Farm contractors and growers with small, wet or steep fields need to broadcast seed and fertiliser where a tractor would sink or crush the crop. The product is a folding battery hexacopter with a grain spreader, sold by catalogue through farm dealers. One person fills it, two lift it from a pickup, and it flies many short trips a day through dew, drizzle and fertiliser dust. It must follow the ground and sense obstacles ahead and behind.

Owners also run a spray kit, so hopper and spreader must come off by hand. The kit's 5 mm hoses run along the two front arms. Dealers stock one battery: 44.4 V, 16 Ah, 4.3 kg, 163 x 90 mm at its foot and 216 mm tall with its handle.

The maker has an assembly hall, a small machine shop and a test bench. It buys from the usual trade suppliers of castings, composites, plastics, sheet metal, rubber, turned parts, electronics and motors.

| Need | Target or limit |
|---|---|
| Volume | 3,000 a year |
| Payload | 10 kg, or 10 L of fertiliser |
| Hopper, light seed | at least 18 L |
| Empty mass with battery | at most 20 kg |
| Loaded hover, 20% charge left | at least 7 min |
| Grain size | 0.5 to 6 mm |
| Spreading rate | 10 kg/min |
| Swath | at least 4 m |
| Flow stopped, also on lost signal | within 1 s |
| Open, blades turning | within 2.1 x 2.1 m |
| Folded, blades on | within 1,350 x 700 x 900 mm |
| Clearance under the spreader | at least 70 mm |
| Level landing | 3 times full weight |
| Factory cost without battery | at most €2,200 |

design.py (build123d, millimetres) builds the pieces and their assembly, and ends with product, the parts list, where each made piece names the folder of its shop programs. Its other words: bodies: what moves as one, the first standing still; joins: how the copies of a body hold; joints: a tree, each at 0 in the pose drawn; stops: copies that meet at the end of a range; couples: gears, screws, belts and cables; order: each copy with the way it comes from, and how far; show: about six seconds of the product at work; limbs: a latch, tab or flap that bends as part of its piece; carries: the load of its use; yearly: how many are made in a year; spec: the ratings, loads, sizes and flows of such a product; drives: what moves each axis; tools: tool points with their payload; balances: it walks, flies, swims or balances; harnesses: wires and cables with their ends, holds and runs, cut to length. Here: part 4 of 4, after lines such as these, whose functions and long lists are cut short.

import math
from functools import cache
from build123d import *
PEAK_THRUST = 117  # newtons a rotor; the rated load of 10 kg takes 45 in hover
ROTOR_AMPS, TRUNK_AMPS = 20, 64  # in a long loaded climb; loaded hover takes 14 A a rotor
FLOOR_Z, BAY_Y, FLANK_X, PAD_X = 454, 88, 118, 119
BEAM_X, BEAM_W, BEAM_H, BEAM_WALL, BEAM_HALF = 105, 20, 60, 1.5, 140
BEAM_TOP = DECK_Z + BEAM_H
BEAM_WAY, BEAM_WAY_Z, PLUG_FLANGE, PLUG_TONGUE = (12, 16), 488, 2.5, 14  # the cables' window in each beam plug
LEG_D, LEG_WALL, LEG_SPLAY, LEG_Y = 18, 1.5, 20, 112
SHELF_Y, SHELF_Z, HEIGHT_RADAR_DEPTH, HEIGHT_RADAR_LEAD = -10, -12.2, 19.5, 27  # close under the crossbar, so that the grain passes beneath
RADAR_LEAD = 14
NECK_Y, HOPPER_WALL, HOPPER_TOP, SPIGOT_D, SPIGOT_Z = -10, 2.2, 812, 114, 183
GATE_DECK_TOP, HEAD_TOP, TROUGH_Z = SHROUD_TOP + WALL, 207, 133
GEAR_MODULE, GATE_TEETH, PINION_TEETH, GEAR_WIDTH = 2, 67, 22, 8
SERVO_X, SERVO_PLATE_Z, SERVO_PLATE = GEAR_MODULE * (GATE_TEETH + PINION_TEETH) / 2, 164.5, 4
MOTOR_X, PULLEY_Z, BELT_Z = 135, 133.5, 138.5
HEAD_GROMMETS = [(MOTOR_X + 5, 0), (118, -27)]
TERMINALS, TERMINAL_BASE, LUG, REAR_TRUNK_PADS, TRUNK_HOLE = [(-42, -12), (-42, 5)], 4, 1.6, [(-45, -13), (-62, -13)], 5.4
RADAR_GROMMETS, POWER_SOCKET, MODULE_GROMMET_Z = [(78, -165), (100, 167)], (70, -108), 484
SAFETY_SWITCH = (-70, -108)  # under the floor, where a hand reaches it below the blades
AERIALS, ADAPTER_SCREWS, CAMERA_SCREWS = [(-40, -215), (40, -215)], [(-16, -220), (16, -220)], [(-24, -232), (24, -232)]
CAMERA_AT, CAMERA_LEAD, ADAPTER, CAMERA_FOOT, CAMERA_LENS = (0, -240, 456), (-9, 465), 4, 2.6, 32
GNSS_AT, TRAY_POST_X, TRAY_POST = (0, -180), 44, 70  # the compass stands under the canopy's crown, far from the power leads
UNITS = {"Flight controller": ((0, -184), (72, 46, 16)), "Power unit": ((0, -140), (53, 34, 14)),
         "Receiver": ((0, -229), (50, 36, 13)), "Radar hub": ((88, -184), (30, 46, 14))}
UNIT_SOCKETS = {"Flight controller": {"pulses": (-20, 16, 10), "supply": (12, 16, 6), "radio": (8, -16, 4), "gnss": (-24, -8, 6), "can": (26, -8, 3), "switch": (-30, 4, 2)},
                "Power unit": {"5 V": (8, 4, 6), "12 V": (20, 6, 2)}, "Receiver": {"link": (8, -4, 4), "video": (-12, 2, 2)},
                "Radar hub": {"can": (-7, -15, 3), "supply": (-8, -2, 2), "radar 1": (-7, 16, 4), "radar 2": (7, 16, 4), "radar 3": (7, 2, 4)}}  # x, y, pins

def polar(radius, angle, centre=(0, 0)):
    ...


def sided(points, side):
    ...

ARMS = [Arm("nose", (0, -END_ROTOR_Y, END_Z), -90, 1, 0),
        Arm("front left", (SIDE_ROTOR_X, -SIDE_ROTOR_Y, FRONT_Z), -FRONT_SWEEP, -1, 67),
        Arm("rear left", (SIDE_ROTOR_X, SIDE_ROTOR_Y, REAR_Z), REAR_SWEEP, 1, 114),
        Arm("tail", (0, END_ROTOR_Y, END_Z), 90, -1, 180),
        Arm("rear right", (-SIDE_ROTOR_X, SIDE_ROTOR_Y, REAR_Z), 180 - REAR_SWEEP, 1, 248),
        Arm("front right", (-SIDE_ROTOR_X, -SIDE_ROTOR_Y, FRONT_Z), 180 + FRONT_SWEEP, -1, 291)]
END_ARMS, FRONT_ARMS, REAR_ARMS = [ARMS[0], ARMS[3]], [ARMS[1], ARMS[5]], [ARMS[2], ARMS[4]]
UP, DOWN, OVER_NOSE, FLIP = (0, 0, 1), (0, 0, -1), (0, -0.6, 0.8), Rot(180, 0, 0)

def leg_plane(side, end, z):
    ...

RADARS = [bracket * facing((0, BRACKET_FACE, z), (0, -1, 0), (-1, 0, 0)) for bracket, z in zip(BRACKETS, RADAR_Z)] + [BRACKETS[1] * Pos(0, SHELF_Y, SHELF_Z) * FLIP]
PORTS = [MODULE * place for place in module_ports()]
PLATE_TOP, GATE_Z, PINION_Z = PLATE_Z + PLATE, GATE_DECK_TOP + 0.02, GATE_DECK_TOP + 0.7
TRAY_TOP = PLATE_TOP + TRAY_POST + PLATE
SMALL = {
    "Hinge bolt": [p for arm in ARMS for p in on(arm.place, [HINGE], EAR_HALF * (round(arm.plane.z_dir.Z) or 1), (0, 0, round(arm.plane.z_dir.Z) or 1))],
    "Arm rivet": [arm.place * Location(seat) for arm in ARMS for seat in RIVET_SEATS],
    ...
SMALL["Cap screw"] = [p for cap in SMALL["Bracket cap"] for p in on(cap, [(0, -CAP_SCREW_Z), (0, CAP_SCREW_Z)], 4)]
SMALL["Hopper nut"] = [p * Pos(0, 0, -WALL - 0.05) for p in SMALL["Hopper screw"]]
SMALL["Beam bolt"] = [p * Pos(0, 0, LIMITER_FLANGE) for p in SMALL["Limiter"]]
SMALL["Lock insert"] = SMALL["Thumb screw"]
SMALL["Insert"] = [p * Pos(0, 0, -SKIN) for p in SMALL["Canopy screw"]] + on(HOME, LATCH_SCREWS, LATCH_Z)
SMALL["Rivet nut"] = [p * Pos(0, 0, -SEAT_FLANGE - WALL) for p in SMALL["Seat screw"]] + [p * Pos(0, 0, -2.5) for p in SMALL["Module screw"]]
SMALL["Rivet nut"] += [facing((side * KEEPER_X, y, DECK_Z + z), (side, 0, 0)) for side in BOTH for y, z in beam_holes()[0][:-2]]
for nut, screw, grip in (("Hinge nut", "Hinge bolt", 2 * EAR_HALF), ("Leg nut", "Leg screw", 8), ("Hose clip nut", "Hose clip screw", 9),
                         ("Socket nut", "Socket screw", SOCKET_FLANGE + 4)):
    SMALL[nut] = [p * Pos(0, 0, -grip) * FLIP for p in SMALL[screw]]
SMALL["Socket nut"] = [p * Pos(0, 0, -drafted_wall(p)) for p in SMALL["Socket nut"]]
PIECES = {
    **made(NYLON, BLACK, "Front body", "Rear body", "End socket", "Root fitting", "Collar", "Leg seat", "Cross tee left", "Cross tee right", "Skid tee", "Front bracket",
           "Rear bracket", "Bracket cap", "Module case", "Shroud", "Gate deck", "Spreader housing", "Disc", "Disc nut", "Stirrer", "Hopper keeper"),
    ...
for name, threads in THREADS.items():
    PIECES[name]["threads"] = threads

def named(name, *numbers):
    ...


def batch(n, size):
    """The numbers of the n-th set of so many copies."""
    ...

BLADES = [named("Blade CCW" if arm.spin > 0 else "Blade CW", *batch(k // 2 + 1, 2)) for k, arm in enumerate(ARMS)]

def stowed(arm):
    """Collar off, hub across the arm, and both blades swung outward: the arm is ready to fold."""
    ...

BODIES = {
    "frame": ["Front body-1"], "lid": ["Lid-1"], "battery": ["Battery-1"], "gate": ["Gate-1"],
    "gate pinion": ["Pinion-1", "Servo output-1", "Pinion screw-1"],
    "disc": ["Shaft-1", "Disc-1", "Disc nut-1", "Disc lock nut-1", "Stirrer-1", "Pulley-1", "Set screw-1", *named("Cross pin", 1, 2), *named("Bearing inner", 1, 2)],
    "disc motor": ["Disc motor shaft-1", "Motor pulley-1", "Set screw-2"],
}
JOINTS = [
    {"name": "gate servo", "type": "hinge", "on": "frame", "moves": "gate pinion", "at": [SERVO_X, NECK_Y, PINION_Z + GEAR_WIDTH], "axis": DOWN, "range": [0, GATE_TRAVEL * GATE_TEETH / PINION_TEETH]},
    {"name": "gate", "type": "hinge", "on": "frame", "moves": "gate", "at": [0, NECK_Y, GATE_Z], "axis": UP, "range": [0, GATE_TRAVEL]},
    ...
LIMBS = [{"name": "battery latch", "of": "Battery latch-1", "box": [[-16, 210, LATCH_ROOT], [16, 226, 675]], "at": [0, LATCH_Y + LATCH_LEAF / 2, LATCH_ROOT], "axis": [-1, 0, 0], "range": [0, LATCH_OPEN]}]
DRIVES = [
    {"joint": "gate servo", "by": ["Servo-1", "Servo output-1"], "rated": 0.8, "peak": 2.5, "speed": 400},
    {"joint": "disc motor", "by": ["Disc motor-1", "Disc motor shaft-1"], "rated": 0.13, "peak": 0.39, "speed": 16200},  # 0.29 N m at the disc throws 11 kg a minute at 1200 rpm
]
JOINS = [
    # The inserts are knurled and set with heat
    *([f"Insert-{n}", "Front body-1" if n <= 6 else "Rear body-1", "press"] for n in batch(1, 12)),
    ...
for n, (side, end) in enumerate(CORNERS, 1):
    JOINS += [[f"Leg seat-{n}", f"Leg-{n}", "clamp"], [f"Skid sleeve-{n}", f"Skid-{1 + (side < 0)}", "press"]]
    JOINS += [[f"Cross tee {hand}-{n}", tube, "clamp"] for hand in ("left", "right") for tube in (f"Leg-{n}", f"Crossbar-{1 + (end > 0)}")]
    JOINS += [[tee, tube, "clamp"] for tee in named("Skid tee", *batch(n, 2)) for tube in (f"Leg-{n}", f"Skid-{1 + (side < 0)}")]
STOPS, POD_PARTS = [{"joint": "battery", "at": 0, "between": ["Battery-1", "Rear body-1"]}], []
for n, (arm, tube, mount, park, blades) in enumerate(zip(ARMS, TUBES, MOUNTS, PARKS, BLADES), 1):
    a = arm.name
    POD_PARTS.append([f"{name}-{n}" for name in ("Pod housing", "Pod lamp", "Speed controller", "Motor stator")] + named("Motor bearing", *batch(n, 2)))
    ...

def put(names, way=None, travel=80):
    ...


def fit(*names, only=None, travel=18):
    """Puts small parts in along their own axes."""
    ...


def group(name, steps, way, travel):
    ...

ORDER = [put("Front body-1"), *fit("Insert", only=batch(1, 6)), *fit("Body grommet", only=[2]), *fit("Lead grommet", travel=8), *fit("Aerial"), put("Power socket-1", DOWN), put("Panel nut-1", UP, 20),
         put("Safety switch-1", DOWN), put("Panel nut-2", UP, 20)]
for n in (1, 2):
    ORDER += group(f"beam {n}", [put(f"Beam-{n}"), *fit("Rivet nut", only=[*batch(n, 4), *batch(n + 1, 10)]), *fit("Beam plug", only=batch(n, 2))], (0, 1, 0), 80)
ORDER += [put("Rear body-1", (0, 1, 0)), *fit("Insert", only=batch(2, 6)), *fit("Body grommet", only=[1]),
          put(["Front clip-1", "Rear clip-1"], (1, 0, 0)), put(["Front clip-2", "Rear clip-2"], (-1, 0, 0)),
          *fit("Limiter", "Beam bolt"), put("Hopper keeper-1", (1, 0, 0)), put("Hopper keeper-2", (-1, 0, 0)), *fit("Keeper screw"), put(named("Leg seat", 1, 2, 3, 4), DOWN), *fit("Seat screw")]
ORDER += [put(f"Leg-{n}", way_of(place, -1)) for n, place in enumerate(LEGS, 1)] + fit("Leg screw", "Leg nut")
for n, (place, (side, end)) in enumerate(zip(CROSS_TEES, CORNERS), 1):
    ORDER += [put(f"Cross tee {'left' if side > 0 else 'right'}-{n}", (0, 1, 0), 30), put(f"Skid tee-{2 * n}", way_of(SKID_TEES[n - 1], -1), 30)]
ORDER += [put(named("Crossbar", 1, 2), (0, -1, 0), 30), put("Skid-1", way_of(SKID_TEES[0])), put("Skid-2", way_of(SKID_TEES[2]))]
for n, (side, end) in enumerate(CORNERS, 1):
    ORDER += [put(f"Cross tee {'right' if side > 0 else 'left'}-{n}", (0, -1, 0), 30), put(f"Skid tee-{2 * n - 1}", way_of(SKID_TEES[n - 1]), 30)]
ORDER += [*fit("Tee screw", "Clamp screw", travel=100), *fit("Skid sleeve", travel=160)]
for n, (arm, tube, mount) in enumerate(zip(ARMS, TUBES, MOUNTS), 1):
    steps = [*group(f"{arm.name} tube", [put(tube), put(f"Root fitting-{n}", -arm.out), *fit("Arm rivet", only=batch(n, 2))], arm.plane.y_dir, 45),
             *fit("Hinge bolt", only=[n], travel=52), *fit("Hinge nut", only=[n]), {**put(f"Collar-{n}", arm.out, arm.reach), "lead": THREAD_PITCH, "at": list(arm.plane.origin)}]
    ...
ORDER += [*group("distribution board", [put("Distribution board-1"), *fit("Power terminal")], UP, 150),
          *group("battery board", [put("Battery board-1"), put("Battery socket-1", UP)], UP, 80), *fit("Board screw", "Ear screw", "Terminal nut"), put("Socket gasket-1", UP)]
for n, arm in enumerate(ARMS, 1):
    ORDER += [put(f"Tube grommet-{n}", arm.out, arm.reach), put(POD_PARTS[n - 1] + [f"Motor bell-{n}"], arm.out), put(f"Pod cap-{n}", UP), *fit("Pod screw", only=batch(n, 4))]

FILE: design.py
ORDER += [*group("camera", [put("Camera adapter-1"), put(["Camera-1", "Camera lens-1", "Camera lamp-1", "Camera lamp-2"], DOWN), *fit("Camera screw")], DOWN, 40), *fit("Adapter screw"),
          *group("front radar", [put("Front bracket-1"), put("Radar-1", (0, -1, 0)), *fit("Radar screw", only=batch(1, 4))], (0, -1, 0), 60),
          *group("rear radars", [put("Rear bracket-1"), put("Height radar-1", DOWN), *fit("Radar screw", only=batch(3, 4)), put("Radar-2", UP), *fit("Radar screw", only=batch(2, 4))], DOWN, 90),
          *fit("Bracket cap", "Cap screw", travel=100)]
MODULE_STEPS = [put("Spreader board-1"), put(named("Module socket", *batch(1, 5)), (0, -1, 0)), put("Module case-1", (0, -1, 0)), *fit("Module board screw"),
                {**put("Potting-1"), "in_place": "poured"}]
ORDER += group("hopper", [put("Hopper-1"), *fit("Bumper", "Hopper nut"), *fit("Rivet nut", only=(9, 10)), *group("module", MODULE_STEPS, (0, -1, 0), 40), *fit("Module screw", "Module plug")], UP, 420) + fit("Hopper screw")
SHAFT_STEPS = [put("Shaft-1"), put("Pulley-1", UP), *fit("Set screw", only=[1]), put(["Bearing outer-1", "Bearing inner-1"], DOWN), put(["Bearing outer-2", "Bearing inner-2"], UP)]
SERVO_STEPS = [put("Servo plate-1"), put(["Servo-1", "Servo output-1"], UP), *fit("Servo screw"), put("Pinion-1", DOWN), *fit("Pinion screw")]
HEAD_STEPS = [put("Gate deck-1"), put(["Disc motor-1", "Disc motor shaft-1"], UP), *fit("Motor screw"),
              put("Motor pulley-1", DOWN), *fit("Set screw", only=[2]), *group("shaft", SHAFT_STEPS, DOWN, 50), put("Belt-1", DOWN), *group("shroud", [put("Shroud-1"), *fit("Dowel")], DOWN, 80),
              put("Shaft seal-1", UP), put("Shaft seal-2", DOWN), put(named("Blanking plug", 1, 2), DOWN),
              put("Gate-1", UP), put("Stirrer-1", UP), *fit("Cross pin"), *group("servo", SERVO_STEPS, UP, 70), *fit("Post screw"),
              put("Spreader housing-1", UP), *fit("Lock insert", "Head screw", "Head grommet"), put("Disc-1", DOWN), put("Disc nut-1", DOWN), *fit("Disc lock nut")]
CANOPY_STEPS = [put("Rear canopy-1"), *fit("Insert", only=(13, 14)), put("Battery latch-1", UP), *fit("Latch screw")]
ORDER += [*group("spreader", HEAD_STEPS, DOWN, 80), *fit("Thumb screw"), put(["Line plug-1", "Power plug-1"], DOWN, 10),
          *group("plate", [put("Electronics plate-1"), *fit("Tray post"), *fit("Tray screw", only=(1, 2))], UP, 50), *fit("Plate screw"), put([f"{name}-1" for name in UNITS], OVER_NOSE, 120),
          put("Aerial tray-1", OVER_NOSE), *fit("Tray screw", only=(3, 4)), put("GNSS aerial-1", OVER_NOSE), put(named("Hinge cover", 1, 2), UP), *fit("Cover screw"),
          put("Front canopy-1", OVER_NOSE, 150), *group("rear canopy", CANOPY_STEPS, UP, 300), *fit("Canopy screw", travel=100)]
for n, blades in enumerate(BLADES, 1):
    ORDER += [put(f"Prop hub-{n}", UP), *fit("Hub screw", only=batch(n, 4)), *fit("Blade sleeve", only=batch(n, 2)), *fit("Blade washer", only=batch(2 * n - 1, 2)), put(blades, UP),
              *fit("Blade washer", only=batch(2 * n, 2)), put(f"Prop strap-{n}", UP), *fit("Blade bolt", only=batch(n, 2))]
ORDER += [put("Lid-1", UP), put("Battery-1", UP, 200)]


# ---------------------------------------------------------------- wiring
# VBAT     44.4 V, 86 A in loaded hover, 124 A in a long climb, 330 A for seconds: battery, through its own switch and fuse, to the battery board, and by the trunk to the distribution board
# VSPREAD  44.4 V, 2.3 A, fuse F1 of 5 A: disc motor (disc power cable)
# VPMU     44.4 V, 0.6 A, fuse F2 of 3 A: the power unit alone, which measures this rail and reports it to the flight controller by CAN (controller supply)
# VCAM     44.4 V, 0.2 A, fuse F3 of 0.5 A: camera and lamps (camera lead)
# VMOD     44.4 V, 0.6 A, fuse F4 of 1 A: spreader board (module loom)
# +12V     1 A, power unit: radar hub and the three radars (radar cables, with their CAN pair)
# +7V4     3 A, U1 of the spreader board: gate servo (head line)
# +5V      2 A, power unit: flight controller, receiver and GNSS aerial
# Each rotor motor has its speed controller in the pod, pulsed by the flight controller through its arm lead (M1 to M6).
# There is no stop button: the craft is disarmed by radio, and isolated by pulling the battery.
# SAFE: the flight controller starts the rotors only while the safety switch ties this line to GND, and ignores it in flight.
# The disc motor has its driver built in; the spreader board pulses it and the servo through the head line.
FRONT, REAR = "Distribution board-1", "Battery board-1"
CAN_CORES = [["+12V", "1", "1", "red", 0.2], ["CANH", "2", "2", "yellow", 0.05], ["CANL", "3", "3", "green", 0.05], ["GND", "4", "4", "black", 0.2]]


def plug(board, ref, **more):
    return {"board": board, "ref": ref, **more}


def lead(copy, at, out, by="lead", **more):
    return {"on": copy, "by": by, "at": list(at), "out": list(out), **more}


def port(unit, name, **more):
    (x, y), size = UNITS[unit]
    u, v, pins = UNIT_SOCKETS[unit][name]
    return lead(f"{unit}-1", (x + u, y + v, PLATE_TOP + size[2]), UP, f"JST GH {pins}", row=[1, 0, 0], after=f"{unit}-1", **more)


def fork(at, along):
    return {"at": list(at), "along": list(along)}


def pin_to_pin(nets, size, amps):
    colours = {"GND": "black", "CANH": "yellow", "CANL": "green"}
    return [[net, f"a.{k}", f"b.{k}", f"{size} {colours.get(net, 'red' if net[0] in '+V' else 'white')}", amps] for k, net in enumerate(nets, 1)]


def link(name, after, a, b, way, nets, size="AWG26 silicone", amps=0.05, cover="twisted"):
    run = {"via": ["a", *way, "b"], "cover": cover} if cover else ["a", *way, "b"]
    return {"name": name, "after": after, "ends": {"a": a, "b": b}, "runs": [run], "wires": pin_to_pin(nets, size, amps)}


def trunk(name, net, pad_ref, n, above, out, rear, front):
    """One pole of the trunk: soldered to the battery board on the bench, tied to the plugs at both ends of the right beam, and bolted to its stud."""
    z, y = BEAM_WAY_Z + above * (BEAM_WAY[1] / 2 - 3.7), BEAM_HALF + PLUG_TONGUE - 6
    stud = SMALL["Power terminal"][n - 1].position + (0, 0, TERMINAL_BASE)
    return {"name": name, "after": "@battery board",
            "ends": {"a": plug(REAR, pad_ref, out=DOWN, after="Battery socket-1"), "b": lead(f"Power terminal-{n}", stud, out, "ring M5", row=UP)},
            "holds": {"rear": {"tie": "Beam plug-4", **fork((-BEAM_X, y, z), (0, -1, 0))}, "front": {"tie": "Beam plug-3", **fork((-BEAM_X, -y, z), (0, -1, 0))}},
            "runs": [["a", *rear, "rear", 2 * y + 1, "front", *front, "b"]], "wires": pin_to_pin([net], "AWG6 silicone", TRUNK_AMPS)}


def arm_lead(n, board, power, signal, way, breakout, tails):
    """Power and pulse of one rotor: along the tube, through its grommet, and past the fold with a loop in the body. The plugs pass the bare tube; the split grommet is drawn in with the lead."""
    arm, pulse = ARMS[n - 1], f"M{n}"
    start, grommet = arm.rotor - arm.out * 22 - (0, 0, 2), SMALL["Tube grommet"][n - 1].position
    return {"name": f"{arm.name.capitalize()} arm lead", "after": f"Pod housing-{n}",
            "ends": {"esc": lead(f"Speed controller-{n}", start, -arm.out), "power": plug(board, power), "pulse": plug(board, signal)},
            "holds": {"grommet": {"by": f"Tube grommet-{n}", **fork(grommet, -arm.out)}, "y": fork(*breakout)},
            "runs": [{"via": ["esc", round((start - grommet).length), "grommet", *way, "y"], "cover": "braid"}, ["y", tails[0], "power"], {"via": ["y", tails[1], "pulse"], "cover": "twisted"}],
            "wires": [["GND", "esc.1", "power.1", "AWG14 black silicone", ROTOR_AMPS], ["VBAT", "esc.2", "power.2", "AWG14 red silicone", ROTOR_AMPS],
                      [pulse, "esc.3", "pulse.1", "AWG26 white silicone", 0.01], ["GND", "esc.4", "pulse.2", "AWG26 black silicone", 0.01]]}


def radar_cable(n, after, end, aside, below, above):
    """From the radar's back, tied up the inner side of a left leg, and through a grommet to the hub."""
    radar, off = (f"Radar-{n}", RADAR_LEAD) if n < 3 else ("Height radar-1", HEIGHT_RADAR_LEAD)
    back, ties = Plane(RADARS[n - 1] * Pos(0, -off, 0)), {}
    for name, z in (("low", 270), ("high", 370)):
        leg = leg_plane(1, end, z + 4 * aside)
        ties[name] = {"tie": f"Leg-{1 + (end > 0)}", **fork(leg.from_local_coords(polar(LEG_D / 2 + 2, 180 - 14 * aside)), leg.z_dir)}
    return {"name": f"Radar cable {n}", "after": after, "holds": ties, "runs": [["radar", *below, "low", 107, "high", *above, "hub"]],
            "ends": {"radar": lead(radar, back.origin, -back.z_dir), "hub": port("Radar hub", f"radar {n}", keyed="any port of the bus serves")},
            "cables": [{"kind": "4x0.14 twisted pair cable", "d": 3.9, "from": "radar", "to": "hub", "cores": CAN_CORES}]}


def through_beam(aside):
    way = [(102, 135, 403), (100, 163, 428), (*RADAR_GROMMETS[1], 460), (102, 162, 480), (BEAM_X, 141, 484), (BEAM_X, -141, 484), (102, -164, 490), (98, -168, 516), (97, -146, 538), (97, -137, 565)]
    return [(x + aside, y, z) for x, y, z in way]


def module_plug(n, piece, length, pins):
    tail = Plane(PORTS[n - 1]).offset(0.5 + length)
    return lead(f"Module socket-{n}", tail.origin, tail.z_dir, f"M8 {pins}", drawn=piece, keyed="numbered sleeve")


FRONT_LOOP, REAR_LOOP = [(114, -200, 492), (90, -197, 488), (72, -202, 505), (60, -203, 530)], [(116, 170, 547), (100, 163, 549), (93, 166, 566), (93, 188, 582)]
TAIL_LOOP = [(0, 255, 521), (-9, 228, 513), (-12, 206, 497), (4, 203, 479), (19, 222, 488), (20, 241, 522), (20, 241, 558)]
UNITS_ON = "Flight controller-1"
HARNESSES = [
    trunk("Trunk plus", "VBAT", "J5", 1, -1, (-1, 0, 0), [135, (-54, 199, 492), (-87, 196, 482), (-103, 175, 483)], [70, (-88, -172, 479)]),
    trunk("Trunk minus", "GND", "J6", 2, 1, (-1, -0.4, 0), [105, (-70, 199, 502), (-92, 194, 495), (-104, 172, 493)], [71, (-88, -168, 490)]),
    link("Rear pulses", "@battery board", plug(REAR, "J10"), plug(FRONT, "J12"),
         [500, (79, 200, 550), (87, 197, 530), (93, 184, 503), (104, 160, 492), (BEAM_X, 135, 492), (BEAM_X, -141, 492), (92, -154, 494), (60, -152, 500)], ["M3", "M4", "M5", "GND"], cover="braid"),
    arm_lead(1, FRONT, "J1", "J9", [160, (0, -257, 521), (12, -235, 505), (20, -215, 515)], ((6, -196, 526), (-0.4, 1, 0)), (45, 55)),
    arm_lead(2, FRONT, "J2", "J10", [193, *FRONT_LOOP], ((42, -196, 530), (-1, 0.4, -0.4)), (47, 60)),
    arm_lead(3, REAR, "J2", "J7", [188, *REAR_LOOP], ((74, 200, 585), (-1, 0.2, 0)), (48, 55)),
    arm_lead(4, REAR, "J3", "J8", [290, *TAIL_LOOP], ((33, 228, 584), (1, -0.7, 0.3)), (46, 62)),
    arm_lead(5, REAR, "J4", "J9", [185, *sided(REAR_LOOP, -1)], ((-76, 205, 585), (1, 0.7, 0)), (46, 60)),
    arm_lead(6, FRONT, "J3", "J11", [195, *sided(FRONT_LOOP, -1)], ((-42, -196, 530), (1, 0.4, -0.4)), (47, 60)),
    {"name": "Camera lead", "after": "@camera",
     "ends": {"camera": lead("Camera-1", (CAMERA_LEAD[0], CAMERA_AT[1], CAMERA_LEAD[1]), (0, 1, 0)), "supply": plug(FRONT, "J8", keyed="red housing"), "video": port("Receiver", "video")},
     "holds": {"y": fork((-12, -224, 482), (0, 0.3, 1))},
     "runs": [{"via": ["camera", 26, "y"], "cover": "sleeve"}, ["y", 35, "supply"], {"via": ["y", 140, (-38, -229, 525), (-41, -229, 550), (-30, -228, 577), "video"], "cover": "twisted"}],
     "wires": [["VCAM", "camera.1", "supply.1", "AWG26 red silicone", 0.2], ["GND", "camera.2", "supply.2", "AWG26 black silicone", 0.2],
               ["VIDEO", "camera.3", "video.1", "AWG26 yellow silicone", 0.01], ["GND", "camera.4", "video.2", "AWG26 black silicone", 0.01]]},
    radar_cable(1, "@front radar", -1, 0, [108, (127, -117, 196), (146, -107, 213), (161, -110, 240)],
                [298, (98, -132, 405), (80, -160, 430), (*RADAR_GROMMETS[0], 460), (82, -164, 510), (87, -146, 535), (86, -140, 562), (83, -153, 584)]),
    radar_cable(2, "@rear radars", 1, 1, [105, (132, 119, 204), (151, 114, 220), (161, 115, 243)], [630, *through_beam(2.3), (98, -150, 585)]),
    radar_cable(3, "@rear radars", 1, -1, [135, (133, 94, 175), (156, 99, 214), (161, 106, 240)], [660, *through_beam(-2.3), (92, -160, 594)]),
    {"name": "Module loom", "after": "@hopper",
     "ends": {"board": plug(FRONT, "J14", fitted_in_place=True), **{f"m{n}": module_plug(n, f"Module plug-{n}", 33, 4) for n in batch(1, 4)}},
     "holds": {"y": fork((0, -BAY_Y, MODULE_GROMMET_Z), (0, 1, 0))},
     "runs": [{"via": ["board", 70, (5, -128, 497), (1, -108, 488), "y"], "cover": "sleeve"}, *({"via": ["y", 55, f"m{n}"], "cover": "sleeve"} for n in batch(1, 4))],
     "wires": [wire for n, (net, pin, colour) in enumerate((("VMOD", 1, "red"), ("GATE", 4, "white"), ("DISC", 4, "yellow"), ("STATE", 4, "green")), 1)
               for wire in ([net, f"board.{2 * n - 1}", f"m{n}.{pin}", f"AWG26 {colour} silicone", 0.3], ["GND", f"board.{2 * n}", f"m{n}.3", "AWG26 black silicone", 0.3])]},
    link("Disc power feed", "@distribution board", plug(FRONT, "J6"), lead("Power socket-1", (*POWER_SOCKET, FLOOR_Z + 9), UP, "solder", row=[1, 0, 0], pitch=4),
         [90, (48, -114, 508)], ["GND", "VSPREAD"], "AWG20 silicone", 2.3),
    {"name": "Disc power cable", "after": "Power plug-1",
     "ends": {"a": lead("Power socket-1", (*POWER_SOCKET, FLOOR_Z - 58), DOWN, "M12 power 2", drawn="Power plug-1", fitted_in_place=True),
              "b": lead("Disc motor-1", (HEAD_GROMMETS[0][0], NECK_Y, GATE_DECK_TOP + 48), UP)},
     "runs": [["a", 280, (82, -106, 355), (135, -100, 297), (148, -62, 262), (142, -18, 238), "b"]],
     "cables": [{"kind": "2x0.75 cable", "d": 5.8, "from": "a", "to": "b", "cores": [["GND", "1", "1", "black", 2.3], ["VSPREAD", "2", "2", "red", 2.3]]}]},
    {"name": "Head line", "after": "Line plug-1",
     "ends": {"module": {**module_plug(5, "Line plug-1", 68, 4), "fitted_in_place": True}, "servo": lead("Servo-1", (SERVO_X, NECK_Y - 10, 178), (0, -1, 0)),
              "motor": lead("Disc motor-1", (MOTOR_X, NECK_Y - 21, 160), (0, -1, 0))},
     "holds": {"y": fork((HEAD_GROMMETS[1][0], NECK_Y + HEAD_GROMMETS[1][1], 194), DOWN)},
     "runs": [{"via": ["module", 285, (22, -99, 271), (90, -104, 262), (142, -92, 256), (140, -58, 243), (119, -38, 222), "y"], "cover": "sleeve"}, ["y", 42, "servo"], ["y", 45, "motor"]],
     "wires": [["+7V4", "module.1", "servo.1", "AWG24 red", 1.5], ["SPEED", "module.2", "motor.1", "AWG24 yellow", 0.01],
               ["GND", "module.3", "servo.2", "AWG24 black", 1.5], ["SERVO", "module.4", "servo.3", "AWG24 white", 0.01]]},
    link("Pulse loom", "@hopper", plug(FRONT, "J13"), port("Flight controller", "pulses"), [170, (-8, -113, 515), (-10, -111, 550), (-14, -124, 576), (-18, -152, 586)],
         [f"M{n}" for n in batch(1, 6)] + ["GATE", "DISC", "STATE", "GND"], cover="braid"),
    link("Power unit lead", UNITS_ON, plug(FRONT, "J7"), lead("Power unit-1", (-26.5, -134, PLATE_TOP + 7), (-1, 0, 0)), [115, (-36, -114, 515), (-48, -111, 542), (-50, -126, 556)], ["GND", "VPMU"], "AWG22 silicone", 0.6),
    link("Controller supply", UNITS_ON, port("Power unit", "5 V"), port("Flight controller", "supply", keyed="red housing"), [55], ["+5V", "+5V", "CANH", "CANL", "GND", "GND"], amps=0.6),
    link("Hub supply", UNITS_ON, port("Power unit", "12 V", keyed="red housing"), port("Radar hub", "supply", keyed="red housing"), [105, (50, -165, 585)], ["+12V", "GND"], amps=0.6),
    link("Bus link", UNITS_ON, port("Flight controller", "can"), port("Radar hub", "can"), [80, (54, -196, 584)], ["CANH", "CANL", "GND"]),
    link("Safety switch lead", UNITS_ON, lead("Safety switch-1", (*SAFETY_SWITCH, FLOOR_Z + 20), UP), port("Flight controller", "switch", keyed="yellow housing"),
         [188, (-70, -110, 552), (-62, -130, 574), (-44, -160, 586)], ["SAFE", "GND"]),
    link("Radio link", UNITS_ON, port("Flight controller", "radio", keyed="white housing"), port("Receiver", "link"), [55], ["+5V", "SBUS", "TELEMETRY", "GND"], amps=0.4),
    link("GNSS lead", "GNSS aerial-1", {**port("Flight controller", "gnss"), "after": "GNSS aerial-1"}, lead("GNSS aerial-1", (*polar(24.8, 235, GNSS_AT), TRAY_TOP + 4), (*polar(1, 235), 0)),
         [80, (-26, -200, 588), (-26, -216, 610)], ["+5V", "TX", "RX", "SCL", "SDA", "GND"], amps=0.1, cover="sleeve"),
    *({"name": f"Aerial lead {n}", "after": UNITS_ON, "cables": [{"kind": "coax", "d": 1.4, "from": "a", "to": "b"}],
       "ends": {"a": lead(f"Aerial-{n}", (*AERIALS[n - 1], FLOOR_Z + 7), UP), "b": lead("Receiver-1", (side * 19, -240, PLATE_TOP + UNITS["Receiver"][1][2]), UP, "U.FL", exit=[side, 0, 0])},
       "runs": [["a", 125, (side * 44, -232, 515), (side * 45, -236, 548), "b"]]} for n, side in ((1, -1), (2, 1))),
]


# ---------------------------------------------------------------- product
def running(turns):
    return {f"{arm.name} rotor": arm.spin * 360 * turns for arm in ARMS}


product = {
    "name": "Folding spreader hexacopter",
    "yearly": 3000,
    "pieces": PIECES,
    "bodies": BODIES,
    "joins": JOINS,
    "joints": JOINTS,
    "stops": STOPS,
    "limbs": LIMBS,
    "couples": [{"follows": "gate", "drive": "gate servo", "ratio": PINION_TEETH / GATE_TEETH, "between": ["Gate-1", "Pinion-1"]},
                {"follows": "disc", "drive": "disc motor", "between": ["Pulley-1", "Motor pulley-1"], "belt": "Belt-1"}],
    "drives": DRIVES,
    "tools": [{"on": "Hopper-1", "at": [0, NECK_Y, BEAM_TOP], "payload_kg": 10}],
    "balances": True,
    "harnesses": HARNESSES,
    "order": ORDER,
    "show": [{"move": running(2), "seconds": 1},
             {"move": {**running(6), "disc motor": -2430, "gate servo": 182}, "seconds": 1.5, "steady": True},
             {"move": {**running(10), "disc motor": -4860, "gate servo": 0}, "seconds": 1.5, "steady": True},
             {"move": {joint: value for arm in ARMS for joint, value in stowed(arm).items() if "collar" in joint or arm.at_side and "blade" in joint}, "seconds": 1},
             {"move": {f"{arm.name} fold": arm.fold for arm in END_ARMS + REAR_ARMS}, "seconds": 1.2},
             {"move": {f"{arm.name} fold": arm.fold for arm in FRONT_ARMS}, "seconds": 1.2}],
    "carries": [{"on": ["Hopper-1"], "newtons": 100}],
    # Mass: frame 6.5 kg, head 1.6 kg and six rotor units of 0.72 kg, with an estimate for battery and avionics.
    "spec": {"grams": 17400, "volts": 44.4,
             "loads": [{"on": f"Pod housing-{n}", "newtons": PEAK_THRUST, "way": UP, "at": list(arm.rotor)} for n, arm in enumerate(ARMS[:4], 1)]},
}
